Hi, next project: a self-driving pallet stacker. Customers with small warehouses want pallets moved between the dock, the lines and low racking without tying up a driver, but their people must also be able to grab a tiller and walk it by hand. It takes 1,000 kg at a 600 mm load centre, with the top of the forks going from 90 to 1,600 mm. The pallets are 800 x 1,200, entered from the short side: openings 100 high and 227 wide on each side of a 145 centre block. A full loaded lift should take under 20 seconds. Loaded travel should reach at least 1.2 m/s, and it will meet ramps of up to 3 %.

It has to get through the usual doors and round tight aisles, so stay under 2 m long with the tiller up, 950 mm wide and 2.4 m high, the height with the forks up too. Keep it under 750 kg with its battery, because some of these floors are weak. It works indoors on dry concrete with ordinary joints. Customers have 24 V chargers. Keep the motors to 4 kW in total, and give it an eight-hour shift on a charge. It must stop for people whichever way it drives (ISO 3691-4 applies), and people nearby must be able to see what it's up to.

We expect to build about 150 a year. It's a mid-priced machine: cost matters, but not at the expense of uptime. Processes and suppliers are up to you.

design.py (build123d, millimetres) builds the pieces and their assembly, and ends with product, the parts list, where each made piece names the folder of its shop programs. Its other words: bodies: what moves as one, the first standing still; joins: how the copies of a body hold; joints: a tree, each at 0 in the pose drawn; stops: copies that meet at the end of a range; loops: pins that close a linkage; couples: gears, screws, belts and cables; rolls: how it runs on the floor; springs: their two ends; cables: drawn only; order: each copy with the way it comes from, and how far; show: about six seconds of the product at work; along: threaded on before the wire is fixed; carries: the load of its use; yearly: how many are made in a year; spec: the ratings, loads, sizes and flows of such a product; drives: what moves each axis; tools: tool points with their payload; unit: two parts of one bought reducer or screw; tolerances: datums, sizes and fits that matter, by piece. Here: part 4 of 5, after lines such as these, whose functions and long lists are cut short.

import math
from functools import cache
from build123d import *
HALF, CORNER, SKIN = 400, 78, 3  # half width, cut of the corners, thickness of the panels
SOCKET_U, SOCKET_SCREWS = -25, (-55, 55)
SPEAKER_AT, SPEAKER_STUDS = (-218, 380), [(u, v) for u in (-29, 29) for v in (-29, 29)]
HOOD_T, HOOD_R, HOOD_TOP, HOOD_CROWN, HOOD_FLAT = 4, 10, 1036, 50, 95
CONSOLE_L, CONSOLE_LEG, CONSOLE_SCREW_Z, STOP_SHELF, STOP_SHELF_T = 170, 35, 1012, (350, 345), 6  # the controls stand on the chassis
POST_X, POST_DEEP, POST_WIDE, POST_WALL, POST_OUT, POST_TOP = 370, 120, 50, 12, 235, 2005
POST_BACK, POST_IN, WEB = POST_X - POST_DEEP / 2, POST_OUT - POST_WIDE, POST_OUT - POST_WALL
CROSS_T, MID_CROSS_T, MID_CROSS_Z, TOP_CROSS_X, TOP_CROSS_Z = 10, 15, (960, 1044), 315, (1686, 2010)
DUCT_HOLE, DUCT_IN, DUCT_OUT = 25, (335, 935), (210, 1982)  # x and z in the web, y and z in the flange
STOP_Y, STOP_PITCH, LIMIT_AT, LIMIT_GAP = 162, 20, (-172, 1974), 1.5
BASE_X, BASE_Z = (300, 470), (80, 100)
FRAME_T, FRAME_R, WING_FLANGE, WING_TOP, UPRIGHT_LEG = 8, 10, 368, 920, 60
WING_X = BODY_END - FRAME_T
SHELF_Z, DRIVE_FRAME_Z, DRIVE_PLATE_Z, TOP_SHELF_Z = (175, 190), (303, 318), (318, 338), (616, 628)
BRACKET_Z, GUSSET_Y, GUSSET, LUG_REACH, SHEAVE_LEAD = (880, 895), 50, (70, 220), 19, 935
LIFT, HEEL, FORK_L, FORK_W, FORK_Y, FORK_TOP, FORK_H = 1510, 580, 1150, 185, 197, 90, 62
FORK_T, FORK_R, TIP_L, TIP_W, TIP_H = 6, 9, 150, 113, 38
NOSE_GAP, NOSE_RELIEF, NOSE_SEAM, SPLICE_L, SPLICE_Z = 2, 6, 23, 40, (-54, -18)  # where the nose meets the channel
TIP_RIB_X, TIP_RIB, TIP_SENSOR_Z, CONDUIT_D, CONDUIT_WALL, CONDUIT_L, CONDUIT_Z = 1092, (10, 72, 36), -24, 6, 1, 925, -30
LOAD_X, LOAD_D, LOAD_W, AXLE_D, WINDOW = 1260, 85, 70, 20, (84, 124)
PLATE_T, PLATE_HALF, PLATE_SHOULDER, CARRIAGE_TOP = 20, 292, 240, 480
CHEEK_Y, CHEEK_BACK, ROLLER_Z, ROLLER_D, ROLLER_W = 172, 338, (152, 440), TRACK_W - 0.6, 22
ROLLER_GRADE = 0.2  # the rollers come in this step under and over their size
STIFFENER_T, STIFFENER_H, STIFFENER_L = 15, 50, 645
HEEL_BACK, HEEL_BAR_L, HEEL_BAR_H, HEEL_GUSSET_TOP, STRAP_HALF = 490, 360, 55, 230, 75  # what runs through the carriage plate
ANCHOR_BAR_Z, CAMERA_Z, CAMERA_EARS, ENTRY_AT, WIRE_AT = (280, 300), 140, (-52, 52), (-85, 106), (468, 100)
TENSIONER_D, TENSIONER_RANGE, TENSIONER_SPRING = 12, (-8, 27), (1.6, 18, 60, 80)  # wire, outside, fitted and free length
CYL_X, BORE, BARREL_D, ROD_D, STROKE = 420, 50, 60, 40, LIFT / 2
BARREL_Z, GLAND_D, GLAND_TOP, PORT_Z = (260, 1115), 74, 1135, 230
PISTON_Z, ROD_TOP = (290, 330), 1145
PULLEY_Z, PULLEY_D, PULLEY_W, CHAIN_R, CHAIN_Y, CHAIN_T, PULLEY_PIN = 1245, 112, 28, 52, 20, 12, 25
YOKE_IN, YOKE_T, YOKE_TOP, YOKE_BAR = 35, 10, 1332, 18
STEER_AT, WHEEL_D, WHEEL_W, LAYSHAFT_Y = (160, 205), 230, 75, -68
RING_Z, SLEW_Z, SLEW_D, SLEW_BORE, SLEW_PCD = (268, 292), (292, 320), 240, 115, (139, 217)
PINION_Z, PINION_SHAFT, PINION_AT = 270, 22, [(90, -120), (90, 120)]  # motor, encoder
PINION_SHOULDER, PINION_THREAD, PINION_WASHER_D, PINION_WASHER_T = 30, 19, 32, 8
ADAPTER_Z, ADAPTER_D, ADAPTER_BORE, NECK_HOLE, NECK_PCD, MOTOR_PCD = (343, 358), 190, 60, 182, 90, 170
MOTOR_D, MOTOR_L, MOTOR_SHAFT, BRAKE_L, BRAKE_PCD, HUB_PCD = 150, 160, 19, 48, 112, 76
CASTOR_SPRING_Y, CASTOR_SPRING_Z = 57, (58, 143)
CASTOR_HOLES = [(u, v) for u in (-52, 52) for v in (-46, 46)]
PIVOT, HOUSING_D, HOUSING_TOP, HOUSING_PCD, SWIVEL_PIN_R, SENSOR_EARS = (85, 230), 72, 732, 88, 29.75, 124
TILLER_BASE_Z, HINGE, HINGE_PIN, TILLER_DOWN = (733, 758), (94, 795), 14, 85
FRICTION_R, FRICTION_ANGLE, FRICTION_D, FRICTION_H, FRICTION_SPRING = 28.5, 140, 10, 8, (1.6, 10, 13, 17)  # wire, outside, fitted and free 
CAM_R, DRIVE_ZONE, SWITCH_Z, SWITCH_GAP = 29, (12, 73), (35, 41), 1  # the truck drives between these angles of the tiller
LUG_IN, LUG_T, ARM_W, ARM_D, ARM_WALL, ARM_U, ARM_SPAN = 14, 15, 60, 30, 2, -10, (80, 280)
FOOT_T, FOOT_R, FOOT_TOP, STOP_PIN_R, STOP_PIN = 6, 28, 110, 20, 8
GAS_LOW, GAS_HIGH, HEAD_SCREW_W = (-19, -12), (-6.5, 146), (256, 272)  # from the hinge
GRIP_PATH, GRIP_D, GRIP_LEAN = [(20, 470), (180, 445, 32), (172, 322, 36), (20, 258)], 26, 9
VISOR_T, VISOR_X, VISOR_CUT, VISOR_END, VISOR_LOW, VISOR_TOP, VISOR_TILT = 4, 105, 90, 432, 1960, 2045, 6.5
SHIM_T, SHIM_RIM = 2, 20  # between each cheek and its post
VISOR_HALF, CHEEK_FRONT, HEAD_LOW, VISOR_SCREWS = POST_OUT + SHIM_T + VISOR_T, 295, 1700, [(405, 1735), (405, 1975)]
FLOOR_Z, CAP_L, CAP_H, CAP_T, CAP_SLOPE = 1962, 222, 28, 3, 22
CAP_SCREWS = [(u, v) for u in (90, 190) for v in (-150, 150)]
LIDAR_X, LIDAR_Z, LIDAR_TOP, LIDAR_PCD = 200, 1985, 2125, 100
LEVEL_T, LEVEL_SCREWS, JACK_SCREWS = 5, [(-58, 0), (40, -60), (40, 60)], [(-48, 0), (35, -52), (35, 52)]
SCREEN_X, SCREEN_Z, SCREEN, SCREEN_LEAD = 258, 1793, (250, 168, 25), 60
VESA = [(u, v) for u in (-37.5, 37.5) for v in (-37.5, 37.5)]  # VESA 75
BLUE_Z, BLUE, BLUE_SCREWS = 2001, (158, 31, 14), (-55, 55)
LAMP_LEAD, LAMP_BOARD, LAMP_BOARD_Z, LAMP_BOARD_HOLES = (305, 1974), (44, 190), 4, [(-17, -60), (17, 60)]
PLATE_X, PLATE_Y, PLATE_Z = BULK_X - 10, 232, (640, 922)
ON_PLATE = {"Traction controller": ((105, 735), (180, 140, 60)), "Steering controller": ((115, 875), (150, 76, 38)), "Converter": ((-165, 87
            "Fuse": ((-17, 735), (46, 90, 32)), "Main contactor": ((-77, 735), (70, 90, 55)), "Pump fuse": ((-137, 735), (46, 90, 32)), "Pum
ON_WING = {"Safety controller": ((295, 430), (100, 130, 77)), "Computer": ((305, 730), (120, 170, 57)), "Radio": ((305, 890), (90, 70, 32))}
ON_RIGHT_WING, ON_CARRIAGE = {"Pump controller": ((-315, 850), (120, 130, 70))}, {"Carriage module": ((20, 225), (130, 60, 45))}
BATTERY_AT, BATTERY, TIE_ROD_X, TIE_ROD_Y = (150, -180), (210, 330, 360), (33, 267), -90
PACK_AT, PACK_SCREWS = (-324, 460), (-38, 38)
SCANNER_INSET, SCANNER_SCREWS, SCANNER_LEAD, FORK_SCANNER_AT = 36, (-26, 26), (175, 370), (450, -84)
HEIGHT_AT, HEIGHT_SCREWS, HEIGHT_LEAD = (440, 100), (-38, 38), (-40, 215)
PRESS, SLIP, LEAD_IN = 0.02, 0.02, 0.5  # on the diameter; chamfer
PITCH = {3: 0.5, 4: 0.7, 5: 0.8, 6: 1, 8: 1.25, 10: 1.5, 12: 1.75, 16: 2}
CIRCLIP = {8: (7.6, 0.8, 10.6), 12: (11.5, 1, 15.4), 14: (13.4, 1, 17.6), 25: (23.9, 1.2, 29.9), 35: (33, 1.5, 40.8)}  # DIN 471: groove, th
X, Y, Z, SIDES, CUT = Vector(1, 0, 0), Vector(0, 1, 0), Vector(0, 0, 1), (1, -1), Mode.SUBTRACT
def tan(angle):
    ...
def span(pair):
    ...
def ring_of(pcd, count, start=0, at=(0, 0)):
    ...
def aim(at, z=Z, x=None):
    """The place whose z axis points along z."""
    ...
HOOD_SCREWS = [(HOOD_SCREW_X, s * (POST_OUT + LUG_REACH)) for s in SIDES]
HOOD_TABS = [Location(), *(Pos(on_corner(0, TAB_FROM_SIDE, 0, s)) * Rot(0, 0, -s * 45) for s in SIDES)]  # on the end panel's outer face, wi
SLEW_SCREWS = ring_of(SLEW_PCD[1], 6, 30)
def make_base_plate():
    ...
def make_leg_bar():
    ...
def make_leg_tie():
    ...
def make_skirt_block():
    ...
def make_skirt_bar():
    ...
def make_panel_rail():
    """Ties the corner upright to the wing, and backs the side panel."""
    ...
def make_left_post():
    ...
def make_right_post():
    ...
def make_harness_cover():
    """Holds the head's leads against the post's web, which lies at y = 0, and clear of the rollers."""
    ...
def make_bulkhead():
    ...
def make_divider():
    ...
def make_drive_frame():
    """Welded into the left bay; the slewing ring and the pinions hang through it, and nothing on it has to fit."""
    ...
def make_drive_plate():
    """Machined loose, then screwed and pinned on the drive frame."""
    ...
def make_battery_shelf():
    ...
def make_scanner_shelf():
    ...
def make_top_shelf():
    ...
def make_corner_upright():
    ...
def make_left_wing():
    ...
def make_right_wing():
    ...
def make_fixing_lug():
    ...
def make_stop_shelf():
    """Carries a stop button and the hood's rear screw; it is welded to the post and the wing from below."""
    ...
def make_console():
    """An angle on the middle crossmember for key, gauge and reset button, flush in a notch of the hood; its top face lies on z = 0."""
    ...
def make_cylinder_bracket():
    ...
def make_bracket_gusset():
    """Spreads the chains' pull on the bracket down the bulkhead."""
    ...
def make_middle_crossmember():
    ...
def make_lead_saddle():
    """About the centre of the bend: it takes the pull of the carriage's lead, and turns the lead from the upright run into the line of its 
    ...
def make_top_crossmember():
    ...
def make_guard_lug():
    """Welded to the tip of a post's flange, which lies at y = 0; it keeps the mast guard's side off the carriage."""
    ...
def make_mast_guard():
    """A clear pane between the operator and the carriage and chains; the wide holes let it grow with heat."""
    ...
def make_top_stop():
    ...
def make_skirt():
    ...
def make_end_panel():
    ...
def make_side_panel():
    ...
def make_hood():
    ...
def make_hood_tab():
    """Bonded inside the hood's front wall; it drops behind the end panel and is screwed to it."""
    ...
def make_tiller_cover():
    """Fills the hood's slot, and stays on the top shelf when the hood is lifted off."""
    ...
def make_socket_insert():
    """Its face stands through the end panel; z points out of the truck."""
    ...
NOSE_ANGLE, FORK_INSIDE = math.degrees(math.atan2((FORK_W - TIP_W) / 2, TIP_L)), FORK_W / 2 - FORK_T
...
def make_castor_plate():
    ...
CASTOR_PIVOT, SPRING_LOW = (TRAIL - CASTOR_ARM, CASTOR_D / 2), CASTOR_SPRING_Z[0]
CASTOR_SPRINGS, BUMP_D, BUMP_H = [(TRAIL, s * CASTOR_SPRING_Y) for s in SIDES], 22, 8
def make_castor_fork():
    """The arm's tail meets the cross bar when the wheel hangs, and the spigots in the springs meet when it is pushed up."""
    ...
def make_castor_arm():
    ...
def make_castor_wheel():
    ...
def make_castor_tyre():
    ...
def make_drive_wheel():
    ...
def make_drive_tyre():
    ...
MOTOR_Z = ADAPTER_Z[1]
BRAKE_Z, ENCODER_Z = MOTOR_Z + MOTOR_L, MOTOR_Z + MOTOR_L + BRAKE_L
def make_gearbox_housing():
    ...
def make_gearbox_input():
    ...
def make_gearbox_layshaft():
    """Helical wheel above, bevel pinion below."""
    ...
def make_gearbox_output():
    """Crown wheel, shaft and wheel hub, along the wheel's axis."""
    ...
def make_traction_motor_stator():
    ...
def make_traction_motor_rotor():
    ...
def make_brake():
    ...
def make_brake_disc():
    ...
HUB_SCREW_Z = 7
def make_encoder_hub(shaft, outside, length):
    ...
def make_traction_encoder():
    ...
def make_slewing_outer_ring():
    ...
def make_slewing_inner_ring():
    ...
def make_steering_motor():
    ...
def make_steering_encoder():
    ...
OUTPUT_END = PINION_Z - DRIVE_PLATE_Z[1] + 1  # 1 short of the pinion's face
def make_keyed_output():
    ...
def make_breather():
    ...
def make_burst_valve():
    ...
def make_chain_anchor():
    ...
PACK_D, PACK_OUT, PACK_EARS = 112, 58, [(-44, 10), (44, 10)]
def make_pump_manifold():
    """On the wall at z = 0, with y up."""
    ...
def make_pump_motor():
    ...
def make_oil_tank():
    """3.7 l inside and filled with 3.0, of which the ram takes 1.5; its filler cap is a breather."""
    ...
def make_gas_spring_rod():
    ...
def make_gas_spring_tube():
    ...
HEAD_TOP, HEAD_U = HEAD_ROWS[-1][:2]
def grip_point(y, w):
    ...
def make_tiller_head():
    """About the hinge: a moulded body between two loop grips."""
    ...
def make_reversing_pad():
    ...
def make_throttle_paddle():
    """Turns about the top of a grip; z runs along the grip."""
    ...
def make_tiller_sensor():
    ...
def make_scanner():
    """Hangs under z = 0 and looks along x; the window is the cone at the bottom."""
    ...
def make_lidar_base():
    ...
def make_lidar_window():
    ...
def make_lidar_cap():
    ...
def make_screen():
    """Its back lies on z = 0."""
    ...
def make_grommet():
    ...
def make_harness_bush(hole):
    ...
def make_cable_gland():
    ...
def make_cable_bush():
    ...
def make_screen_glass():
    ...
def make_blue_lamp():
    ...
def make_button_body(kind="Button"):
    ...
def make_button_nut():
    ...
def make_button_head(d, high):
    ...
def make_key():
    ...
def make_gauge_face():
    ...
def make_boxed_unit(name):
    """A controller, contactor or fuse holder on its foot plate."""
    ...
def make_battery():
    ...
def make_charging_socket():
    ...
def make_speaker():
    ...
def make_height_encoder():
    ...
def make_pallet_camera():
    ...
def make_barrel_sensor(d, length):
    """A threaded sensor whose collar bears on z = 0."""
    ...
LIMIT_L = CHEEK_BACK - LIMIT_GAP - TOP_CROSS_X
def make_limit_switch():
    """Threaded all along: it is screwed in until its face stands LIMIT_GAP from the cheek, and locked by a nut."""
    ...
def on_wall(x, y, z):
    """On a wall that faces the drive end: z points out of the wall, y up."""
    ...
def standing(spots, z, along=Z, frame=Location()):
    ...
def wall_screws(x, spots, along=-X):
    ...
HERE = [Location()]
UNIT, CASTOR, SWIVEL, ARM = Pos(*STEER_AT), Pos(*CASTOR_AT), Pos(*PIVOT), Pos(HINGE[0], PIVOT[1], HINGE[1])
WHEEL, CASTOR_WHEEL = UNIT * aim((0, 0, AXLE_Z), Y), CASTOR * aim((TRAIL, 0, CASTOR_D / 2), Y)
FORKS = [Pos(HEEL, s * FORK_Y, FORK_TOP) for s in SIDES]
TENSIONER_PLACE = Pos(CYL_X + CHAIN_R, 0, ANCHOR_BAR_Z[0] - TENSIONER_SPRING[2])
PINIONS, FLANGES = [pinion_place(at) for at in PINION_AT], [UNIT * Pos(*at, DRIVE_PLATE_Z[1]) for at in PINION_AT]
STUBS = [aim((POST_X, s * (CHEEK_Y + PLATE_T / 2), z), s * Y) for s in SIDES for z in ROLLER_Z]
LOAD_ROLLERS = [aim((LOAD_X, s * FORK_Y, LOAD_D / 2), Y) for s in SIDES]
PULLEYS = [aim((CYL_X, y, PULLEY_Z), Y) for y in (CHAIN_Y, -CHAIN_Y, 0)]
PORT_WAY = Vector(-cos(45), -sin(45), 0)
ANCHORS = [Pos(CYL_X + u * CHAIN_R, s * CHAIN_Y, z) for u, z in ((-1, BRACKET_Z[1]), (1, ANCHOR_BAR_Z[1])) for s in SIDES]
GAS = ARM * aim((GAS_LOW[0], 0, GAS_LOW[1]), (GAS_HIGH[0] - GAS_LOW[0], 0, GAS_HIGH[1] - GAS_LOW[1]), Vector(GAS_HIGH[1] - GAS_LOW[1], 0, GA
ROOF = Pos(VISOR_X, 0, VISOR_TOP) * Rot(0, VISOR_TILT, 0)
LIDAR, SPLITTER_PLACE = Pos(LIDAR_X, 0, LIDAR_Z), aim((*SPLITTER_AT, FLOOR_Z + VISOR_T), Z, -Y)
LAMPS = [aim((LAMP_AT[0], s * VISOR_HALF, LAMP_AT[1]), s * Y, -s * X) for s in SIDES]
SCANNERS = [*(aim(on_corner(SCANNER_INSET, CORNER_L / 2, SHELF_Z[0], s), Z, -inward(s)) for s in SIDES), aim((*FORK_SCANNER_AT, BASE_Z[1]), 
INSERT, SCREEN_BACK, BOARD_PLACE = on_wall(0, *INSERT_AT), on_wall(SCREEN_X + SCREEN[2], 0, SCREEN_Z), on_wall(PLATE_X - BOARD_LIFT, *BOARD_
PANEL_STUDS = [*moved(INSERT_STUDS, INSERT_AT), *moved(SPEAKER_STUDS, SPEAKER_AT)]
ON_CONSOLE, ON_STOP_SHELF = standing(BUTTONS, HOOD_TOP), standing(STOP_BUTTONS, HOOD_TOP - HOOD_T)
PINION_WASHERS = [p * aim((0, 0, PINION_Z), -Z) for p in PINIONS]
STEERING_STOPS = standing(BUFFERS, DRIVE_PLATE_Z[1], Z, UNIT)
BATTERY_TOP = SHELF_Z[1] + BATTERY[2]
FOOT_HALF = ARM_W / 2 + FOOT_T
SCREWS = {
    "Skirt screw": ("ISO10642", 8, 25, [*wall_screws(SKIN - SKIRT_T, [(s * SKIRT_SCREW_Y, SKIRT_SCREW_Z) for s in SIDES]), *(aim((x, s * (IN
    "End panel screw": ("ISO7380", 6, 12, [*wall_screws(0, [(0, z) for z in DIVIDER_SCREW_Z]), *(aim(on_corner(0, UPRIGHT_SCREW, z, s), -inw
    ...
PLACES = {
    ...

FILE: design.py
    "Hood tab": HOOD_TABS, "Hood washer": standing(HOOD_SCREWS, HOOD_TOP),
    "Panel stud": wall_screws(0, PANEL_STUDS, X), "Stud nut": wall_screws(SKIN + 3, PANEL_STUDS, X),
    "Charging socket": [INSERT * Pos(SOCKET_U, 0, -16)], "Speaker": [aim((SKIN, *SPEAKER_AT), X)],
    "Key switch": ON_CONSOLE[:1], "Key": ON_CONSOLE[:1], "Charge gauge": ON_CONSOLE[1:2], "Gauge face": ON_CONSOLE[1:2], "Reset button": ON_CONSOLE[2:], "Reset button head": ON_CONSOLE[2:],
    "Emergency stop": ON_STOP_SHELF, "Emergency stop head": ON_STOP_SHELF, "Button nut": [p * aim((0, 0, -t), -Z) for places, t in ((ON_CONSOLE, HOOD_T), (ON_STOP_SHELF, STOP_SHELF_T)) for p in places],
    # wheels
    "Load roller": LOAD_ROLLERS, "Load roller shim": [p * aim((0, 0, s * (LOAD_W / 2 + 0.25)), s * Z) for p in LOAD_ROLLERS for s in SIDES],
    **{name: [p * aim((0, 0, s * LOAD_SEAT), s * Z) for p in LOAD_ROLLERS for s in SIDES] for name in ("Load bearing", "Load bearing inner ring")},
    "Roller axle": [p * Pos(0, 0, -AXLE_L / 2) for p in LOAD_ROLLERS],
    "Castor plate": [CASTOR], "Castor fork": [CASTOR], "Castor arm": [CASTOR], "Castor spring": standing(CASTOR_SPRINGS, SPRING_LOW, Z, CASTOR),
    "Castor wheel": [CASTOR_WHEEL], "Castor tyre": [CASTOR_WHEEL], "Drive wheel": [WHEEL], "Drive tyre": [WHEEL],
    # drive unit
    "Gearbox housing": [UNIT], "Gearbox input": [UNIT], "Gearbox layshaft": [UNIT * Pos(0, LAYSHAFT_Y)], "Gearbox output": [WHEEL],
    "Ring gear": [UNIT * Pos(0, 0, RING_Z[0])], "Slewing outer ring": [UNIT * Pos(0, 0, SLEW_Z[0])], "Slewing inner ring": [UNIT * Pos(0, 0, SLEW_Z[0])],
    "Motor adapter": [UNIT * Pos(0, 0, ADAPTER_Z[0])], "Traction motor stator": [UNIT * Pos(0, 0, MOTOR_Z)], "Traction motor rotor": [UNIT * Pos(0, 0, MOTOR_Z)],
    "Brake": [UNIT * Pos(0, 0, BRAKE_Z)], "Brake disc": [UNIT * Pos(0, 0, BRAKE_Z)], "Traction encoder": [UNIT * Pos(0, 0, ENCODER_Z)], "Traction encoder hub": [UNIT * Pos(0, 0, ENCODER_Z)],
    "Steering motor": FLANGES[:1], "Steering motor output": [PINIONS[0] * Pos(0, 0, DRIVE_PLATE_Z[1])], "Steering encoder": FLANGES[1:], "Steering encoder shaft": [PINIONS[1] * Pos(0, 0, DRIVE_PLATE_Z[1])],
    "Steering pinion": [p * Pos(0, 0, PINION_Z) for p in PINIONS], "Pinion washer": PINION_WASHERS, "Steering buffer": STEERING_STOPS, "Buffer sleeve": STEERING_STOPS,
    # carriage
    "Carriage plate": [Pos(HEEL - PLATE_T, 0, 0)], "Carriage cheek": [Pos(0, s * CHEEK_Y, 0) for s in SIDES], "Anchor bar": [Pos(0, 0, ANCHOR_BAR_Z[0])],
    "Fork": FORKS, "Fork stiffener": [p * Pos(-PLATE_T, u * (HEEL_BAR_W + STIFFENER_T) / 2, -FORK_T) for p in FORKS for u in SIDES],
    "Heel bar": [p * Pos(HEEL_BACK - HEEL, 0, -FORK_T) for p in FORKS], "Heel gusset": [Pos(0, s * (2 * FORK_Y - CHEEK_Y), 0) for s in SIDES],
    "Nose splice": [p * Pos(FORK_L - TIP_L - FORK_T * tan(NOSE_ANGLE / 2), s * FORK_INSIDE, sum(SPLICE_Z) / 2) * Rot(turn, 0, 0) for p in FORKS for s, turn in zip(SIDES, (0, 180))],

    "Tip rib": [p * Pos(TIP_RIB_X, 0, 0) for p in FORKS], "Tip sensor": [p * aim((TIP_RIB_X, 0, TIP_SENSOR_Z), -X) for p in FORKS],
    "Fork conduit": [p * aim((0, s * (CONDUIT_D / 2 - FORK_INSIDE), CONDUIT_Z), X) for p, s in zip(FORKS, SIDES)],
    "Lead tensioner": [TENSIONER_PLACE], "Tensioner spring": [TENSIONER_PLACE], "Tensioner circlip": [TENSIONER_PLACE * Pos(0, 0, TENSIONER_CLIP + 0.1)],
    "Pad lock nut": [p * aim((0, 0, -STUB_SPIGOT), -Z) for p in STUBS],
    "Roller stub": STUBS, "Side pad": [p * Pos(0, 0, STUB_END + PAD_SET) for p in STUBS], "Roller circlip": [p * Pos(0, 0, STUB_SHOULDER + ROLLER_W + 0.1) for p in STUBS],
    "Mast roller": [p * Pos(0, 0, STUB_SHOULDER + 0.5) for p in STUBS], "Mast roller inner ring": [p * Pos(0, 0, STUB_SHOULDER) for p in STUBS],
    "Pallet camera": [on_wall(HEEL - PLATE_T, 0, CAMERA_Z)], "Pallet sensor": [on_wall(HEEL - PLATE_T, *ENTRY_AT)],
    # lift
    "Cylinder base": [Pos(CYL_X, 0, BASE_Z[1]) * Rot(0, 0, -135)], "Cylinder barrel": [Pos(CYL_X, 0, BARREL_Z[0])],
    "Cylinder gland": [Pos(CYL_X, 0, BARREL_Z[1])], "Rod wiper": [Pos(CYL_X, 0, GLAND_TOP - 6)], "Piston": [Pos(CYL_X, 0, PISTON_Z[0])], "Piston rod": [Pos(CYL_X, 0, PISTON_Z[1])],
    "Piston seal": [Pos(CYL_X, 0, PISTON_Z[0] + 5.5)], "Piston guide ring": [Pos(CYL_X, 0, PISTON_Z[0] + 18.1)], "Burst valve": [aim(Vector(CYL_X, 0, PORT_Z) + PORT_WAY * (PORT_FACE - 0.5), PORT_WAY)],
    "Breather": [aim((CYL_X, GLAND_D / 2, BARREL_Z[1] + VENT_H), Y)],
    "Crosshead foot": [Pos(CYL_X, 0, ROD_TOP)], "Crosshead cheek": [Pos(CYL_X, s * (YOKE_IN + YOKE_T / 2), PULLEY_Z) for s in SIDES],
    "Crosshead bar": [Pos(CYL_X - 21, 0, YOKE_TOP - YOKE_T), Pos(CYL_X - 16, 0, YOKE_TOP - YOKE_T - YOKE_BAR / 2) * Rot(0, 90, 0)],
    "Chain pulley": PULLEYS[:2], "Pulley bush": [p * Pos(0, 0, -12.5) for p in PULLEYS[:2]], "Cable sheave": PULLEYS[2:],
    "Pulley pin": [PULLEYS[2] * Pos(0, 0, -YOKE_IN - YOKE_T)], "Pulley circlip": [PULLEYS[2] * Pos(0, 0, PULLEY_GRIP - YOKE_IN - YOKE_T)],
    "Chain anchor": ANCHORS, "Anchor lock nut": ANCHORS, "Anchor nut": [p * aim((0, 0, -t), -Z) for p, t in zip(ANCHORS, [span(BRACKET_Z)] * 2 + [span(ANCHOR_BAR_Z)] * 2)],
    **{name: [on_wall(WING_X, *PACK_AT)] for name in ("Pump manifold", "Pump motor", "Oil tank")},
    "Height encoder": [Pos(*HEIGHT_AT, BASE_Z[1])], "Top limit switch": [on_wall(TOP_CROSS_X, *LIMIT_AT)], "Switch lock nut": wall_screws(TOP_CROSS_X + CROSS_T, [LIMIT_AT], X),
    # tiller
    "Tiller housing": [SWIVEL * Pos(0, 0, TOP_SHELF_Z[1])], "Bearing spacer": [SWIVEL * Pos(0, 0, TOP_SHELF_Z[1] + 12)], "Tiller shaft": [SWIVEL * Pos(0, 0, TOP_SHELF_Z[1])],
    **{name: [SWIVEL * Pos(0, 0, TOP_SHELF_Z[1] + z) for z in (0, SEAT_L - 12)] for name in ("Tiller bearing", "Tiller bearing inner ring")},
    "Swivel pin": [SWIVEL * Pos(SWIVEL_PIN_R, 0, HOUSING_TOP - SWIVEL_SEAT)], "Tiller sensor": [SWIVEL * Pos(0, 0, TOP_SHELF_Z[0])], "Tiller sensor hub": [SWIVEL * Pos(0, 0, TOP_SHELF_Z[1] + SHAFT_CLIP) * Rot(0, 0, 90)],
    "Shaft circlip": [SWIVEL * aim((0, 0, TOP_SHELF_Z[1] + SHAFT_CLIP), -Z)], "Tiller base": [SWIVEL * Pos(0, 0, TILLER_BASE_Z[0])],
    "Tiller lug": [ARM * Pos(0, s * (LUG_IN + LUG_T / 2), 0) for s in SIDES], "Hinge bush": [ARM * aim((0, s * LUG_IN, 0), s * Y) for s in SIDES],
    "Tiller cheek": [ARM * Pos(0, s * (FOOT_HALF - FOOT_T / 2), 0) for s in SIDES], "Tiller front": [ARM * Pos(ARM_U - ARM_D / 2 - 5, 0, 0)], "Tiller arm": [ARM * Pos(ARM_U, 0, 0)],
    "Hinge pin": [ARM * aim((0, -FOOT_HALF, 0), Y)], "Hinge circlip": [ARM * aim((0, HINGE_GRIP - FOOT_HALF, 0), Y)], "Tiller stop pin": [ARM * aim((STOP_PIN_R, -35, 0), Y)],
    "Spring pin": [ARM * aim((GAS_HIGH[0], -ARM_W / 2, GAS_HIGH[1]), Y)], "Spring circlip": [ARM * aim((GAS_HIGH[0], GAS_GRIP - ARM_W / 2, GAS_HIGH[1]), Y)],
    "Spring dowel": [ARM * aim((GAS_LOW[0], -27.5, GAS_LOW[1]), Y)], "Gas spring rod": [GAS], "Gas spring tube": [GAS],
    "Tiller head": [ARM], "Reversing pad": [ARM * Pos(HEAD_U, 0, HEAD_TOP)],
    "Friction plug": standing(FRICTION_AT, HOUSING_TOP, Z, SWIVEL), "Plug spring": standing(FRICTION_AT, HOUSING_TOP + FRICTION_H, Z, SWIVEL),
    "Switch bracket": [ARM * Pos(0, 0, SWITCH_Z[0])], "Brake switch": [ARM * Pos(0, SWITCH_Y, SWITCH_Z[1])],
    "Throttle paddle": [ARM * aim(grip_point(y, GRIP_PATH[0][1] - 4), -Y) for y in (49, -40)],
    # head
    "Visor band": HERE, "Visor floor": [Pos(VISOR_X, 0, FLOOR_Z)], "Visor roof": [ROOF * Pos(0, 0, ROOF_TOP - VISOR_T)], "Head cap": [ROOF * Pos(0, 0, 1)],
    "Cap standoff": standing(CAP_SCREWS, ROOF_TOP, Z, ROOF), "Levelling plate": [LIDAR * Pos(0, 0, -LEVEL_T)], "Visor shim": [Pos(0, s * (POST_OUT + SHIM_T / 2), 0) for s in SIDES],
    "Lidar base": [LIDAR], "Lidar window": [LIDAR], "Lidar cap": [LIDAR],
    "Head panel": [Pos(TOP_CROSS_X - SKIN, 0, 0)], "Screen bracket": [Pos(SCREEN_X + SCREEN[2], 0, SCREEN_Z)], "Screen": [SCREEN_BACK], "Screen glass": [SCREEN_BACK * Pos(0, 0, SCREEN[2] - 2)],
    "Blue lamp bracket": [Pos(VISOR_X, 0, BLUE_Z)], "Blue lamp": [on_wall(VISOR_X - SKIN, 0, BLUE_Z)],
    "Signal lamp base": LAMPS, "Signal lens": LAMPS, "Lamp board": [p * Pos(0, 0, LAMP_BOARD_Z) for p in LAMPS],
    # electrics
    "Controller plate": [Pos(PLATE_X, 0, 0)], "Output board": [BOARD_PLACE], "Board standoff": wall_screws(PLATE_X, BOARD_POSTS),
    **{name: [on_wall(x, *at)] for x, units in ((PLATE_X, ON_PLATE), (WING_X, ON_WING | ON_RIGHT_WING), (HEEL - PLATE_T, ON_CARRIAGE)) for name, (at, _) in units.items()},
    "Grommet": [aim((TOP_CROSS_X - SKIN, SCREEN_LEAD, SCREEN_Z), X)], "Cable bush": [aim((LAMP_LEAD[0], s * VISOR_HALF, LAMP_LEAD[1]), s * Y) for s in SIDES],
    "Harness bush": [Pos(*SCANNER_LEAD, DRIVE_FRAME_Z[1]), Pos(SCANNER_LEAD[0], -SCANNER_LEAD[1], SHELF_Z[1]), aim((POST_BACK, *HEIGHT_LEAD), X)],
    "Post bush": [p for s in SIDES for p in (aim((DUCT_IN[0], s * POST_OUT, DUCT_IN[1]), s * Y), aim((POST_BACK, s * DUCT_OUT[0], DUCT_OUT[1]), -X))],
    "Cable gland": [aim((POST_BACK, 0, SHEAVE_LEAD), X), TENSIONER_PLACE * aim((0, 0, -TENSIONER_HEAD), -Z)], "Lead clamp": [Pos(0, 0, TOP_SHELF_Z[1])],
    "Lamp splitter": [SPLITTER_PLACE], "Safety scanner": SCANNERS, "Battery": [Pos(*BATTERY_AT, SHELF_Z[1])], "Battery clamp": [Pos(sum(TIE_ROD_X) / 2, TIE_ROD_Y, BATTERY_TOP)],
    "Clamp nut": standing([(x, TIE_ROD_Y) for x in TIE_ROD_X], BATTERY_TOP + FRAME_T),
}


def copies(name, piece):
    return [place * piece for place in PLACES[name]]


def screws(name):
    return copies(name, make_screw(*SCREWS[name][:3]))


if __name__ == "__main__":
    assembly = Compound(children=[
        *copies("Base plate", make_base_plate()),  # Base plate
        *copies("Leg bar", make_leg_bar()),  # Leg bar
        *copies("Leg tie", make_leg_tie()),  # Leg tie
        *copies("Skirt block", make_skirt_block()),  # Skirt block
        *copies("Skirt bar", make_skirt_bar()),  # Skirt bar
        *copies("Panel rail", make_panel_rail()),  # Panel rail
        *copies("Left post", make_left_post()),  # Left post
        *copies("Right post", make_right_post()),  # Right post
        *copies("Bulkhead", make_bulkhead()),  # Bulkhead
        *copies("Divider", make_divider()),  # Divider
        *copies("Left wing", make_left_wing()),  # Left wing
        *copies("Right wing", make_right_wing()),  # Right wing
        *copies("Drive frame", make_drive_frame()),  # Drive frame
        *copies("Drive plate", make_drive_plate()),  # Drive plate
        *copies("Drive plate pin", make_slotted_pin(8, 40)),  # Drive plate pin
        *copies("Battery shelf", make_battery_shelf()),  # Battery shelf
        *copies("Scanner shelf", make_scanner_shelf()),  # Scanner shelf
        *copies("Top shelf", make_top_shelf()),  # Top shelf
        *copies("Corner upright", make_corner_upright()),  # Corner upright
        *copies("Fixing lug", make_fixing_lug()),  # Fixing lug
        *copies("Stop shelf", make_stop_shelf()),  # Stop shelf
        *copies("Console", make_console()),  # Console
        *copies("Lead saddle", make_lead_saddle()),  # Lead saddle
        *copies("Cylinder bracket", make_cylinder_bracket()),  # Cylinder bracket
        *copies("Middle crossmember", make_middle_crossmember()),  # Middle crossmember
        *copies("Top crossmember", make_top_crossmember()),  # Top crossmember
        *copies("Bracket gusset", make_bracket_gusset()),  # Bracket gusset
        *copies("Guard lug", make_guard_lug()),  # Guard lug
        *copies("Top stop", make_top_stop()),  # Top stop
        *copies("Harness cover", make_harness_cover()),  # Harness cover
        *copies("Mast guard", make_mast_guard()),  # Mast guard
        *copies("Guard washer", make_sleeve(6.4, 12, 1.6)),  # Guard washer
        *copies("Skirt", make_skirt()),  # Skirt
        *copies("End panel", make_end_panel()),  # End panel
        *copies("Side panel", make_side_panel()),  # Side panel
        *copies("Hood", make_hood()),  # Hood
        *copies("Hood tab", make_hood_tab()),  # Hood tab
        *copies("Hood washer", make_sleeve(6.4, 18, 1.6)),  # Hood washer
        *copies("Tiller cover", make_tiller_cover()),  # Tiller cover
        *copies("Socket insert", make_socket_insert()),  # Socket insert
        *copies("Panel stud", make_pin(4, 12)),  # Panel stud
        *copies("Stud nut", make_nut(4)),  # Stud nut
        *copies("Charging socket", make_charging_socket()),  # Charging socket
        *copies("Speaker", make_speaker()),  # Speaker
        *copies("Key switch", make_button_body("Key switch")),  # Key switch
        *copies("Key", make_key()),  # Key
        *copies("Charge gauge", make_button_body()),  # Charge gauge
        *copies("Gauge face", make_gauge_face()),  # Gauge face
        *copies("Reset button", make_button_body()),  # Reset button
        *copies("Reset button head", make_button_head(24, 40)),  # Reset button head
        *copies("Emergency stop", make_button_body()),  # Emergency stop
        *copies("Emergency stop head", make_button_head(30, 32)),  # Emergency stop head
        *copies("Button nut", make_button_nut()),  # Button nut
        *copies("Load roller", make_load_roller()),  # Load roller
        *copies("Load bearing", make_sleeve(28.7, 47, 14)),  # Load bearing
        *copies("Load bearing inner ring", make_sleeve(AXLE_D, 28.6, 14)),  # Load bearing inner ring
        *copies("Load roller shim", make_sleeve(AXLE_D + 0.1, 28, 2)),  # Load roller shim
        *copies("Roller axle", make_roller_axle()),  # Roller axle
        *copies("Castor plate", make_castor_plate()),  # Castor plate
        *copies("Castor fork", make_castor_fork()),  # Castor fork
        *copies("Castor arm", make_castor_arm()),  # Castor arm
        *copies("Castor spring", coil(6, 38, span(CASTOR_SPRING_Z))),  # Castor spring
        *copies("Castor wheel", make_castor_wheel()),  # Castor wheel
        *copies("Castor tyre", make_castor_tyre()),  # Castor tyre
        *copies("Drive wheel", make_drive_wheel()),  # Drive wheel
        *copies("Drive tyre", make_drive_tyre()),  # Drive tyre
        *copies("Gearbox housing", make_gearbox_housing()),  # Gearbox housing
        *copies("Gearbox input", make_gearbox_input()),  # Gearbox input
        *copies("Gearbox layshaft", make_gearbox_layshaft()),  # Gearbox layshaft
        *copies("Gearbox output", make_gearbox_output()),  # Gearbox output
        *copies("Ring gear", make_ring_gear()),  # Ring gear
        *copies("Slewing outer ring", make_slewing_outer_ring()),  # Slewing outer ring
        *copies("Slewing inner ring", make_slewing_inner_ring()),  # Slewing inner ring
        *copies("Motor adapter", make_motor_adapter()),  # Motor adapter
        *copies("Traction motor stator", make_traction_motor_stator()),  # Traction motor stator
        *copies("Traction motor rotor", make_traction_motor_rotor()),  # Traction motor rotor
        *copies("Brake", make_brake()),  # Brake
        *copies("Brake disc", make_brake_disc()),  # Brake disc
        *copies("Traction encoder", make_traction_encoder()),  # Traction encoder
        *copies("Traction encoder hub", make_encoder_hub(12, 20, 20)),  # Traction encoder hub
        *copies("Steering motor", make_steering_motor()),  # Steering motor
        *copies("Steering motor output", make_keyed_output()),  # Steering motor output
        *copies("Steering encoder", make_steering_encoder()),  # Steering encoder
        *copies("Steering encoder shaft", make_keyed_output()),  # Steering encoder shaft
        *copies("Steering pinion", make_steering_pinion()),  # Steering pinion
        *copies("Pinion washer", make_pinion_washer()),  # Pinion washer
        *copies("Steering buffer", make_steering_buffer()),  # Steering buffer
        *copies("Buffer sleeve", make_buffer_sleeve()),  # Buffer sleeve
        *copies("Carriage plate", make_carriage_plate()),  # Carriage plate
        *copies("Carriage cheek", make_carriage_cheek()),  # Carriage cheek
        *copies("Anchor bar", make_anchor_bar()),  # Anchor bar
        *copies("Fork", make_fork()),  # Fork
        *copies("Fork stiffener", make_fork_stiffener()),  # Fork stiffener
        *copies("Heel bar", make_heel_bar()),  # Heel bar
        *copies("Heel gusset", make_heel_gusset()),  # Heel gusset
        *copies("Nose splice", make_nose_splice()),  # Nose splice
        *copies("Tip rib", make_tip_rib()),  # Tip rib
        *copies("Tip sensor", make_barrel_sensor(18, PLATE_T - 1)),  # Tip sensor
        *copies("Fork conduit", make_fork_conduit()),  # Fork conduit
        *copies("Lead tensioner", make_lead_tensioner()),  # Lead tensioner
        *copies("Tensioner spring", make_tensioner_spring()),  # Tensioner spring
        *copies("Tensioner circlip", make_circlip(TENSIONER_D)),  # Tensioner circlip
        *copies("Carriage module", make_boxed_unit("Carriage module")),  # Carriage module
        *copies("Roller stub", make_roller_stub()),  # Roller stub
        *copies("Side pad", make_side_pad()),  # Side pad
        *copies("Pad lock nut", make_nut(16)),  # Pad lock nut
        *copies("Roller circlip", make_circlip(35)),  # Roller circlip
        *copies("Mast roller", make_sleeve(50.06, ROLLER_D, ROLLER_W - 1)),  # Mast roller
        *copies("Mast roller inner ring", make_sleeve(35, 50, ROLLER_W)),  # Mast roller inner ring
        *copies("Pallet camera", make_pallet_camera()),  # Pallet camera
        *copies("Pallet sensor", make_barrel_sensor(18, PLATE_T - 1)),  # Pallet sensor
        *copies("Cylinder base", make_cylinder_base()),  # Cylinder base
        *copies("Cylinder barrel", make_cylinder_barrel()),  # Cylinder barrel
        *copies("Cylinder gland", make_cylinder_gland()),  # Cylinder gland
        *copies("Rod wiper", make_sleeve(ROD_D - 0.5, 48.5, 6)),  # Rod wiper
        *copies("Piston", make_piston()),  # Piston
        *copies("Piston rod", make_piston_rod()),  # Piston rod
        *copies("Piston seal", make_sleeve(42, BORE + 1, 8)),  # Piston seal
        *copies("Piston guide ring", make_sleeve(47, BORE - 0.06, 9.8)),  # Piston guide ring
        *copies("Burst valve", make_burst_valve()),  # Burst valve
        *copies("Crosshead foot", make_crosshead_foot()),  # Crosshead foot
        *copies("Crosshead cheek", make_crosshead_cheek()),  # Crosshead cheek
        *copies("Crosshead bar", make_crosshead_bar()),  # Crosshead bar
        *copies("Chain pulley", make_chain_pulley()),  # Chain pulley
        *copies("Pulley bush", make_sleeve(PULLEY_PIN, 28 + 3 * PRESS, 25)),  # Pulley bush
        *copies("Cable sheave", make_cable_sheave()),  # Cable sheave
        *copies("Pulley pin", make_pulley_pin()),  # Pulley pin
        *copies("Pulley circlip", make_circlip(25)),  # Pulley circlip
        *copies("Breather", make_breather()),  # Breather
        *copies("Chain anchor", make_chain_anchor()),  # Chain anchor
        *copies("Anchor lock nut", make_nut(12)),  # Anchor lock nut
        *copies("Anchor nut", make_nut(12)),  # Anchor nut
        *copies("Pump manifold", make_pump_manifold()),  # Pump manifold
        *copies("Pump motor", make_pump_motor()),  # Pump motor
        *copies("Oil tank", make_oil_tank()),  # Oil tank
        *copies("Height encoder", make_height_encoder()),  # Height encoder
        *copies("Top limit switch", make_limit_switch()),  # Top limit switch
        *copies("Switch lock nut", make_nut(12, thin=True)),  # Switch lock nut
        *copies("Tiller housing", make_tiller_housing()),  # Tiller housing
        *copies("Bearing spacer", make_bearing_spacer()),  # Bearing spacer
        *copies("Tiller shaft", make_tiller_shaft()),  # Tiller shaft
        *copies("Tiller bearing", make_sleeve(32.1, 47, 12)),  # Tiller bearing
        *copies("Tiller bearing inner ring", make_sleeve(25, 32, 12)),  # Tiller bearing inner ring
        *copies("Swivel pin", make_pin(STOP_PIN, SWIVEL_SEAT + 6)),  # Swivel pin
        *copies("Tiller sensor", make_tiller_sensor()),  # Tiller sensor
        *copies("Tiller sensor hub", make_encoder_hub(2 * JOURNAL_R, 32, -SHAFT_CLIP)),  # Tiller sensor hub
        *copies("Shaft circlip", make_circlip(25)),  # Shaft circlip
        *copies("Tiller base", make_tiller_base()),  # Tiller base
        *copies("Tiller lug", make_tiller_lug()),  # Tiller lug
        *copies("Friction plug", make_friction_plug()),  # Friction plug
        *copies("Plug spring", make_plug_spring()),  # Plug spring
        *copies("Switch bracket", make_switch_bracket()),  # Switch bracket
        *copies("Brake switch", make_barrel_sensor(8, SWITCH_L)),  # Brake switch
        *copies("Hinge bush", make_sleeve(HINGE_PIN, 16 + 2 * PRESS, LUG_T)),  # Hinge bush
        *copies("Tiller cheek", make_tiller_cheek()),  # Tiller cheek
        *copies("Tiller front", make_tiller_front()),  # Tiller front
        *copies("Tiller arm", make_tiller_arm()),  # Tiller arm
        *copies("Hinge pin", make_hinge_pin()),  # Hinge pin
        *copies("Hinge circlip", make_circlip(14)),  # Hinge circlip
        *copies("Tiller stop pin", make_pin(STOP_PIN, 70)),  # Tiller stop pin
        *copies("Spring pin", make_spring_pin()),  # Spring pin
        *copies("Spring circlip", make_circlip(GAS_PIN)),  # Spring circlip
        *copies("Spring dowel", make_pin(6, 55)),  # Spring dowel
        *copies("Gas spring rod", make_gas_spring_rod()),  # Gas spring rod
        *copies("Gas spring tube", make_gas_spring_tube()),  # Gas spring tube
        *copies("Tiller head", make_tiller_head()),  # Tiller head
        *copies("Reversing pad", make_reversing_pad()),  # Reversing pad
        *copies("Throttle paddle", make_throttle_paddle()),  # Throttle paddle
        *copies("Visor band", make_visor_band()),  # Visor band
        *copies("Visor floor", make_visor_floor()),  # Visor floor
        *copies("Visor roof", make_visor_roof()),  # Visor roof
        *copies("Visor shim", make_visor_shim()),  # Visor shim
        *copies("Head cap", make_head_cap()),  # Head cap
        *copies("Cap standoff", make_cap_standoff()),  # Cap standoff
        *copies("Levelling plate", make_levelling_plate()),  # Levelling plate
        *copies("Lidar base", make_lidar_base()),  # Lidar base
        *copies("Lidar window", make_lidar_window()),  # Lidar window
        *copies("Lidar cap", make_lidar_cap()),  # Lidar cap
        *copies("Head panel", make_head_panel()),  # Head panel
        *copies("Screen bracket", make_screen_bracket()),  # Screen bracket
        *copies("Screen", make_screen()),  # Screen
        *copies("Screen glass", make_screen_glass()),  # Screen glass
        *copies("Blue lamp bracket", make_blue_lamp_bracket()),  # Blue lamp bracket
        *copies("Blue lamp", make_blue_lamp()),  # Blue lamp
        *copies("Signal lamp base", make_signal_lamp_base()),  # Signal lamp base
        *copies("Signal lens", make_signal_lens()),  # Signal lens
        *copies("Lamp board", make_lamp_board()),  # Lamp board
        *copies("Controller plate", make_controller_plate()),  # Controller plate
        *copies("Output board", make_output_board()),  # Output board
        *copies("Board standoff", make_board_standoff()),  # Board standoff
        *copies("Traction controller", make_boxed_unit("Traction controller")),  # Traction controller
        *copies("Steering controller", make_boxed_unit("Steering controller")),  # Steering controller
        *copies("Converter", make_boxed_unit("Converter")),  # Converter
        *copies("Fuse", make_boxed_unit("Fuse")),  # Fuse
        *copies("Main contactor", make_boxed_unit("Main contactor")),  # Main contactor
        *copies("Pump contactor", make_boxed_unit("Pump contactor")),  # Pump contactor
        *copies("Pump fuse", make_boxed_unit("Pump fuse")),  # Pump fuse
        *copies("Pump controller", make_boxed_unit("Pump controller")),  # Pump controller
        *copies("Safety controller", make_boxed_unit("Safety controller")),  # Safety controller
        *copies("Computer", make_boxed_unit("Computer")),  # Computer
        *copies("Radio", make_boxed_unit("Radio")),  # Radio
        *copies("Grommet", make_grommet()),  # Grommet
        *copies("Harness bush", make_harness_bush(20)),  # Harness bush
        *copies("Post bush", make_harness_bush(DUCT_HOLE)),  # Post bush
        *copies("Lead clamp", make_lead_clamp()),  # Lead clamp
        *copies("Cable gland", make_cable_gland()),  # Cable gland
        *copies("Cable bush", make_cable_bush()),  # Cable bush
        *copies("Lamp splitter", make_boxed_unit("Lamp splitter")),  # Lamp splitter
        *copies("Safety scanner", make_scanner()),  # Safety scanner
        *copies("Battery", make_battery()),  # Battery
        *copies("Battery clamp", make_battery_clamp()),  # Battery clamp
        *copies("Clamp nut", make_nut(8)),  # Clamp nut
        *screws("Skirt screw"),  # Skirt screw
        *screws("End panel screw"),  # End panel screw
        *screws("Side panel screw"),  # Side panel screw
        *screws("Hood screw"),  # Hood screw
        *screws("Hood front screw"),  # Hood front screw
        *screws("Console screw"),  # Console screw
        *screws("Saddle screw"),  # Saddle screw
        *screws("Drive plate screw"),  # Drive plate screw
        *screws("Tip screw"),  # Tip screw
        *screws("Shelf screw"),  # Shelf screw
        *screws("Cover screw"),  # Cover screw
        *screws("Lead clamp screw"),  # Lead clamp screw
        *screws("Guard screw"),  # Guard screw
        *screws("Harness cover screw"),  # Harness cover screw
        *screws("Pad screw"),  # Pad screw
        *screws("Splitter screw"),  # Splitter screw
        *screws("Axle set screw"),  # Axle set screw
        *screws("Castor screw"),  # Castor screw
        *screws("Slewing screw"),  # Slewing screw
        *screws("Buffer screw"),  # Buffer screw
        *screws("Ring gear screw"),  # Ring gear screw
        *screws("Wheel screw"),  # Wheel screw
        *screws("Adapter screw"),  # Adapter screw
        *screws("Motor screw"),  # Motor screw
        *screws("Brake screw"),  # Brake screw
        *screws("Encoder screw"),  # Encoder screw
        *screws("Flange screw"),  # Flange screw
        *screws("Pinion screw"),  # Pinion screw
        *screws("Cylinder screw"),  # Cylinder screw
        *screws("Crosshead screw"),  # Crosshead screw
        *screws("Top stop screw"),  # Top stop screw
        *screws("Pump screw"),  # Pump screw
        *screws("Power unit screw"),  # Power unit screw
        *screws("Controller plate screw"),  # Controller plate screw
        *screws("Controller screw"),  # Controller screw
        *screws("Computer screw"),  # Computer screw
        *screws("Board screw"),  # Board screw
        *screws("Scanner screw"),  # Scanner screw
        *screws("Fork scanner screw"),  # Fork scanner screw
        *screws("Height encoder screw"),  # Height encoder screw
        *screws("Camera screw"),  # Camera screw
        *screws("Module screw"),  # Module screw
        *screws("Wire screw"),  # Wire screw
        *screws("Tie rod"),  # Tie rod
        *screws("Housing screw"),  # Housing screw
        *screws("Sensor screw"),  # Sensor screw
        *screws("Hub set screw"),  # Hub set screw
        *screws("Base set screw"),  # Base set screw
        *screws("Tiller head screw"),  # Tiller head screw
        *screws("Visor screw"),  # Visor screw
        *screws("Levelling screw"),  # Levelling screw
        *screws("Jack screw"),  # Jack screw
        *screws("Lidar screw"),  # Lidar screw
        *screws("Cap screw"),  # Cap screw
        *screws("Head panel screw"),  # Head panel screw
        *screws("Screen screw"),  # Screen screw
        *screws("Blue lamp screw"),  # Blue lamp screw
        *screws("Signal lamp screw"),  # Signal lamp screw
        *screws("Lamp board screw"),  # Lamp board screw
        *screws("Socket screw"),  # Socket screw
    ])


# ---------------------------------------------------------------- product
LIME, BLACK, PLASTIC, ZINC = "#c2dc1e paint", "#323232 paint", "#303030 plastic", "zinc steel"
S355, S235 = "structural steel S355", "mild steel S235"


def each(*names):
    """All copies of these pieces; a name with a number stands for itself."""
    return [copy for name in names for copy in ([f"{name}-{k + 1}" for k in range(len(PLACES[name]))] if name in PLACES else [name])]


def made(material, finish, *names, **more):
    return {name: {"folder": name.lower().replace(" ", "_"), "material": material, "finish": finish, **more} for name in names}


def thread(male, d, start, end, pitch=None):
    return {"male": male, "d": d, "pitch": pitch or PITCH[d], "from": list(start), "to": list(end)}


def tapped(d, spots, z0, z1):
    return [thread(False, d, (*at, z0), (*at, z1)) for at in spots]

def unit(title, *parts):
    """The parts of one bought unit: name, material, finish, grams and threads."""
    return {name: {"bought": title, "material": material, "finish": finish, "grams": grams, **({"threads": threads} if threads else {})} for name, material, finish, grams, *threads in parts}


BUTTON_THREAD, OUTPUT_THREAD = thread(True, 22, (0, 0, 0), (0, 0, -16), 1.5), thread(False, 8, (0, 0, OUTPUT_END), (0, 0, OUTPUT_END + PINION_THREAD))
SCREW_FINISH = dict.fromkeys(("Skirt screw", "End panel screw", "Side panel screw", "Hood front screw", "Visor screw"), LIME) | {"Tip screw": "blackened steel"}
PIECES = {
    **made(S355, LIME, "Base plate", "Leg bar", "Leg tie", "Skirt block", "Left post", "Right post", "Bulkhead", "Divider", "Drive frame", "Drive plate", "Scanner shelf", "Top shelf",
           "Cylinder bracket", "Bracket gusset", "Middle crossmember", "Top crossmember", "Skirt bar"),
    **made(S355, LIME, "Battery shelf", threads=tapped(8, [(x, TIE_ROD_Y) for x in TIE_ROD_X], span(SHELF_Z), 0)),
    **made(S235, LIME, "Left wing", "Right wing", "Corner upright", "Fixing lug", "Skirt", "End panel", "Side panel", "Visor band", "Visor floor", "Visor roof", "Head panel", "Screen bracket", "Harness cover",
           "Panel rail", "Stop shelf", "Guard lug"),
    **made(S355, BLACK, "Carriage plate", "Carriage cheek", "Anchor bar", "Fork", "Fork stiffener", "Heel bar", "Heel gusset", "Crosshead foot", "Crosshead cheek", "Crosshead bar",
           "Cylinder base", "Tiller base", "Tiller lug", "Tiller cheek", "Tiller front", "Tiller arm", "Tiller housing", "Nose splice", "Tip rib", "Switch bracket"),
    **made(S355, BLACK, "Roller stub", threads=tapped(16, [(0, 0)], -STUB_SPIGOT, STUB_END - PAD_SEAT_DEEP - 2)),
    **made(S355, BLACK, "Cylinder barrel", threads=[thread(False, GLAND_THREAD, (0, 0, BARREL_L), (0, 0, BARREL_L - BARREL_THREAD), 1.5)]),
    **made("cast iron", "blackened steel", "Cylinder gland", threads=[thread(True, GLAND_THREAD, (0, 0, -BARREL_THREAD), (0, 0, -3), 1.5)]),
    **made("steel C45", "steel", "Piston", threads=[thread(True, 16, (0, 0, PISTON_L + 4), (0, 0, PISTON_L + PISTON_STUD))]),
    **made("steel C45", "chrome", "Piston rod", threads=tapped(16, [(0, 0)], 0, ROD_THREAD)),
    **made("steel C45", "blackened steel", "Chain pulley", "Roller axle", "Tiller shaft", "Pinion washer"),
    **made("alloy steel 42CrMo4", "blackened steel", "Ring gear", "Steering pinion", "Pulley pin", "Hinge pin", "Spring pin"),
    **made(S235, ZINC, "Top stop", "Motor adapter", "Battery clamp", "Levelling plate", "Bearing spacer", "Hood tab", "Visor shim"),
    **made(S235, BLACK, "Blue lamp bracket", "Fork conduit", "Console"),
    **made("spring steel", ZINC, "Tensioner spring", "Plug spring"),
    **made("PC", "clear", "Mast guard"),
    **made("aluminium 5052-H32", "aluminium", "Controller plate"),
    **made("acetal (POM)", PLASTIC, "Side pad", "Cable sheave", "Friction plug", "Lead tensioner"),
    **made("ABS", "#363636 plastic", "Hood", "Head cap"),
    **made("PA12", PLASTIC, "Socket insert", "Signal lamp base", "Lead saddle"), **made("PA12", "#363636 plastic", "Tiller cover"),
    **made("acrylic", "#a5a3b0 plastic", "Signal lens"),
    **made("FR4", "green", "Lamp board", "Output board"),
    **{name: {"bought": f"{standard} {'' if standard == 'TAPPING' else 'M'}{m}x{length}", **({"finish": SCREW_FINISH[name]} if name in SCREW_FINISH else {})}
       for name, (standard, m, length, _) in SCREWS.items()},
    **{name: {"bought": title} for name, title in (
        ("Panel stud", "STUD M4x12"), ("Stud nut", "ISO4032 M4"), ("Anchor nut", "ISO4032 M12"), ("Anchor lock nut", "ISO4032 M12"), ("Switch lock nut", "ISO4035 M12x1"),
        ("Clamp nut", "ISO4032 M8"), ("Pad lock nut", "ISO4035 M16"), ("Guard washer", "ISO7089 M6"), ("Spring dowel", "ISO2338 6x55"), ("Tiller bearing", "BEARING 6005"), ("Tiller bearing inner ring", "BEARING 6005"),
        ("Load bearing", "BEARING 6204"), ("Load bearing inner ring", "BEARING 6204"))},  # ball bearings are sealed, 2RS
    **{name: {"bought": f"shaft circlip DIN 471 {d} x {CIRCLIP[d][1]}", "material": "spring steel", "finish": "blackened steel", "flexible": True}
       for name, d in (("Roller circlip", 35), ("Pulley circlip", 25), ("Shaft circlip", 25), ("Hinge circlip", 14), ("Spring circlip", GAS_PIN), ("Tensioner circlip", TENSIONER_D))},
    **unit("hardened dowel pin ISO 8734 8 x 30", ("Swivel pin", "hardened steel", "steel", 12)),
    **unit("hardened dowel pin ISO 8734 8 x 70", ("Tiller stop pin", "hardened steel", "steel", 27)),
    **unit("slotted spring pin ISO 8752 8 x 40, heavy duty", ("Drive plate pin", "spring steel", "blackened steel", 9)),
    **unit("large washer ISO 7093 M6, 18 x 1.6", ("Hood washer", "mild steel", "blackened steel", 3)),
    **unit("wrapped composite bush 25 x 28 x 25", ("Pulley bush", "steel-backed PTFE", "steel", 23)),
    **unit("wrapped composite bush 14 x 16 x 15", ("Hinge bush", "steel-backed PTFE", "steel", 5)),
    **unit("hexagon standoff M3 x 10, male-female", ("Board standoff", "brass", "brass", 2, thread(True, 3, (0, 0, 0), (0, 0, -6)), thread(False, 3, (0, 0, 10), (0, 0, 3)))),
    **unit("hexagon standoff M4 x 30, male-female", ("Cap standoff", "steel", ZINC, 9, thread(True, 4, (0, 0, 0), (0, 0, -7)), thread(False, 4, (0, 0, 30), (0, 0, 21)))),
    **unit("polyurethane bush 20 x 20, 90 Shore A, bonded on a steel sleeve for M10", ("Steering buffer", "polyurethane", "black rubber", 3), ("Buffer sleeve", "steel", ZINC, 11)),
    **unit("clamp block for three cables of 8 mm", ("Lead clamp", "PA6", PLASTIC, 35)),
    **unit("panel nut M22 x 1.5", ("Button nut", "PA6", "grey plastic", 3, thread(False, 22, (0, 0, 0), (0, 0, 6), 1.5))),
    **unit("emergency stop button 22 mm, 30 mm head, 2 NC", ("Emergency stop", "PA6", "yellow plastic", 30, BUTTON_THREAD), ("Emergency stop head", "PA6", "#d8231c plastic", 8)),
    **unit("reset push button 22 mm, 1 NO", ("Reset button", "PA6", PLASTIC, 25, BUTTON_THREAD), ("Reset button head", "PA6", "#d8331c plastic", 8)),
    **unit("key switch 22 mm, off, manual, automatic, with mode and battery contacts", ("Key switch", "PA6", PLASTIC, 45, BUTTON_THREAD), ("Key", "brass", PLASTIC, 20)),
    **unit("battery charge gauge 22 mm, 24 V", ("Charge gauge", "PA6", "#b8b8b8 plastic", 25, BUTTON_THREAD), ("Gauge face", "PC", "white plastic", 1)),
    **unit("polyurethane load roller 85 x 70 on a steel core, seats 47, 750 kg", ("Load roller", "steel", "#3a3a3a plastic", 1250)),
    **unit("shim ring 20 x 28 x 2, DIN 988", ("Load roller shim", "steel", "steel", 5)),
    **unit("sprung swivel castor 125 x 50, polyurethane, 500 kg, travel 12 mm, two springs of 50 N/mm preloaded to 900 N each",
           ("Castor plate", "steel", BLACK, 1500, *tapped(8, CASTOR_HOLES, CASTOR_TOP, CASTOR_TOP - 8)), ("Castor fork", "steel", BLACK, 2300), ("Castor arm", "steel", BLACK, 850), ("Castor spring", "spring steel", BLACK, 210),
           ("Castor wheel", "cast iron", BLACK, 1500), ("Castor tyre", "polyurethane", "#e0922a plastic", 220)),
    **unit("polyurethane drive wheel 230 x 75, 1000 kg", ("Drive wheel", "cast iron", BLACK, 5200), ("Drive tyre", "polyurethane", "#e0922a plastic", 1200)),
    **unit("helical bevel wheel gearbox 27:1, 400 N m, oil filled",
           ("Gearbox housing", "ductile iron", BLACK, 14000, *tapped(8, ring_of(SLEW_PCD[0], 8, 22.5), RING_Z[0], RING_Z[0] - 14), *tapped(6, ring_of(NECK_PCD, 6), ADAPTER_Z[0], ADAPTER_Z[0] - 18)),
           ("Gearbox input", "hardened steel", "steel", 600), ("Gearbox layshaft", "hardened steel", "steel", 1300), ("Gearbox output", "hardened steel", "steel", 2300, *tapped(10, ring_of(HUB_PCD, 5), -5, -20))),
    **unit("AC traction motor 24 V, 1.5 kW, 3150 rpm, 4.5 N m, with sensor bearing and thermistor", ("Traction motor stator", "aluminium, iron and copper", "aluminium", 9500, *tapped(6, ring_of(BRAKE_PCD, 3, 90), MOTOR_L, MOTOR_L - 15)), ("Traction motor rotor", "steel", "steel", 5500)),
    **unit("spring-applied brake 16 N m, 24 V 30 W", ("Brake", "steel", ZINC, 2350, *tapped(4, ring_of(68, 2), BRAKE_L, BRAKE_L - 10)), ("Brake disc", "steel with linings", "black plastic", 255)),
    **unit("safety encoder, hollow shaft 12 mm, 24 V", ("Traction encoder", "aluminium", "blue paint", 180), ("Traction encoder hub", "steel", "steel", 30, thread(False, 3, (0, 6, HUB_SCREW_Z), (0, 10, HUB_SCREW_Z)))),
    **unit("bolted crossed roller bearing 115 x 240 x 28, sealed, static 135 kN", ("Slewing outer ring", "bearing steel", "steel", 3900, *tapped(8, SLEW_SCREWS, span(SLEW_Z), 0)), ("Slewing inner ring", "bearing steel", "steel", 2900)),
    **unit("brushless planetary gear motor 24 V 300 W, 50:1, 60 rpm, 30 N m, encoder, shaft 22 mm with shoulder and M8 centre hole, for 3 kN radial",
           ("Steering motor", "steel and aluminium", BLACK, 3900), ("Steering motor output", "steel", "steel", 300, OUTPUT_THREAD)),
    **unit("absolute safety encoder 24 V, on a bearing flange, shaft 22 mm with shoulder and M8 centre hole", ("Steering encoder", "aluminium", "blue paint", 800), ("Steering encoder shaft", "steel", "steel", 300, OUTPUT_THREAD)),
    **unit(f"sealed mast roller bearing 35 x {ROLLER_D:g} x {ROLLER_W}, static 45 kN, in grades {ROLLER_D - ROLLER_GRADE:g}, {ROLLER_D:g} and {ROLLER_D + ROLLER_GRADE:g}",
           ("Mast roller", "bearing steel", "steel", 930), ("Mast roller inner ring", "bearing steel", "steel", 170)),
    **unit("rod wiper 40 x 48 x 6", ("Rod wiper", "rubber NBR", "black rubber", 5)),
    **unit("piston seal 50 x 42 x 8", ("Piston seal", "rubber NBR", "black rubber", 6)),
    "Piston guide ring": {"bought": "piston guide band 50 x 47 x 9.8, split", "material": "PTFE", "finish": "brown plastic", "grams": 5, "flexible": True},
    **unit("sintered breather M5", ("Breather", "brass", "blackened steel", 2, thread(True, 5, (0, 0, 0), (0, 0, -5)))),
    **unit("hose burst valve M16 x 1.5 with sealing ring", ("Burst valve", "steel", ZINC, 70, thread(True, 16, (0, 0, 0), (0, 0, -12), 1.5))),
    **unit("leaf chain anchor M12 for LH0844", ("Chain anchor", "alloy steel", "blackened steel", 100, thread(True, 12, (0, 0, 18), (0, 0, -38)))),
    **unit("hydraulic power unit 24 V 2.2 kW, 5.9 l/min, 140 bar, proportional lowering, tank 3.7 l with filler breather",
           ("Pump manifold", "aluminium", "aluminium", 3200, *tapped(10, [(u, 0) for u in PACK_SCREWS], 0, 20), *(thread(False, 6, (u, s * 30, w), (u, s * 16, w)) for s in SIDES for u, w in PACK_EARS)),
           ("Pump motor", "steel and copper", BLACK, 8500), ("Oil tank", "HDPE", "white plastic", 3200)),
    **unit("absolute draw-wire encoder 2 m, 24 V", ("Height encoder", "aluminium", "blue paint", 550)),
    **unit("inductive limit switch M12 x 1, flush, range 4 mm, two channels, 24 V", ("Top limit switch", "brass", "steel", 30, thread(True, 12, (0, 0, 10), (0, 0, -LIMIT_L), 1))),
    **unit("inductive safety switch M8 x 1, range 2 mm, two channels, 24 V", ("Brake switch", "brass", "blackened steel", 15, thread(True, 8, (0, 0, 0), (0, 0, -SWITCH_L), 1))),
    **unit("photoelectric fork tip sensor M18 x 1, range 400 mm, with test input, 24 V", ("Tip sensor", "brass", "steel", 50, thread(True, 18, (0, 0, 0), (0, 0, 1 - PLATE_T), 1))),
    **unit("safety input module with Ethernet switch, 24 V 3 W", ("Carriage module", "PA6", PLASTIC, 300)),
    **unit("photoelectric pallet sensor M18 x 1, 24 V", ("Pallet sensor", "brass", "steel", 50, thread(True, 18, (0, 0, 0), (0, 0, 1 - PLATE_T), 1))),
    **unit("3D pallet camera, 24 V", ("Pallet camera", "aluminium", BLACK, 300)),
    **unit("two-channel angle encoder, hollow shaft 25 mm", ("Tiller sensor", "aluminium", "blue paint", 110, *tapped(4, ring_of(SENSOR_EARS, 2, 90), 0, -8)), ("Tiller sensor hub", "steel", "steel", 70, thread(False, 3, (0, 12.5, HUB_SCREW_Z), (0, 16, HUB_SCREW_Z)))),
    **unit("gas spring with eyes 8/18, stroke 35, 600 N", ("Gas spring rod", "steel", "chrome", 55), ("Gas spring tube", "steel", BLACK, 85)),
    **unit("tiller head with throttle, lift rockers, reversing pad and brake switch input, safety CAN, 24 V",
           ("Tiller head", "PA6-GF30", "#2c2c2c plastic", 1150, *(thread(False, 6, (ARM_U + ARM_D / 2 + 0.2, 0, w), (ARM_U + 24, 0, w)) for w in HEAD_SCREW_W)),
           ("Reversing pad", "PA6", "#dc2a22 plastic", 40), ("Throttle paddle", "PA6", "#3a3a3a plastic", 15)),
    **unit("navigation lidar 360 degrees, 24 V 10 W", ("Lidar base", "aluminium", BLACK, 650, *tapped(5, ring_of(LIDAR_PCD, 4, 45), 0, 10)), ("Lidar window", "PC", "#d02428 plastic", 100), ("Lidar cap", "PC", PLASTIC, 50)),
    **unit("touch screen 10.4 inch, 24 V 12 W, VESA 75", ("Screen", "aluminium", "#262626 paint", 1000, *tapped(4, VESA, 0, 8)), ("Screen glass", "glass", "#f0f0f0 plastic", 130)),
    **unit("blue LED warning lamp 24 V 6 W", ("Blue lamp", "PC", "#2a30e0 plastic", 110, *tapped(5, [(u, 0) for u in BLUE_SCREWS], 0, 10))),
    **unit("safety laser scanner 270 degrees, PL d, 24 V 6 W", ("Safety scanner", "aluminium", PLASTIC, 600, *tapped(5, [(0, v) for v in SCANNER_SCREWS], 0, -13))),
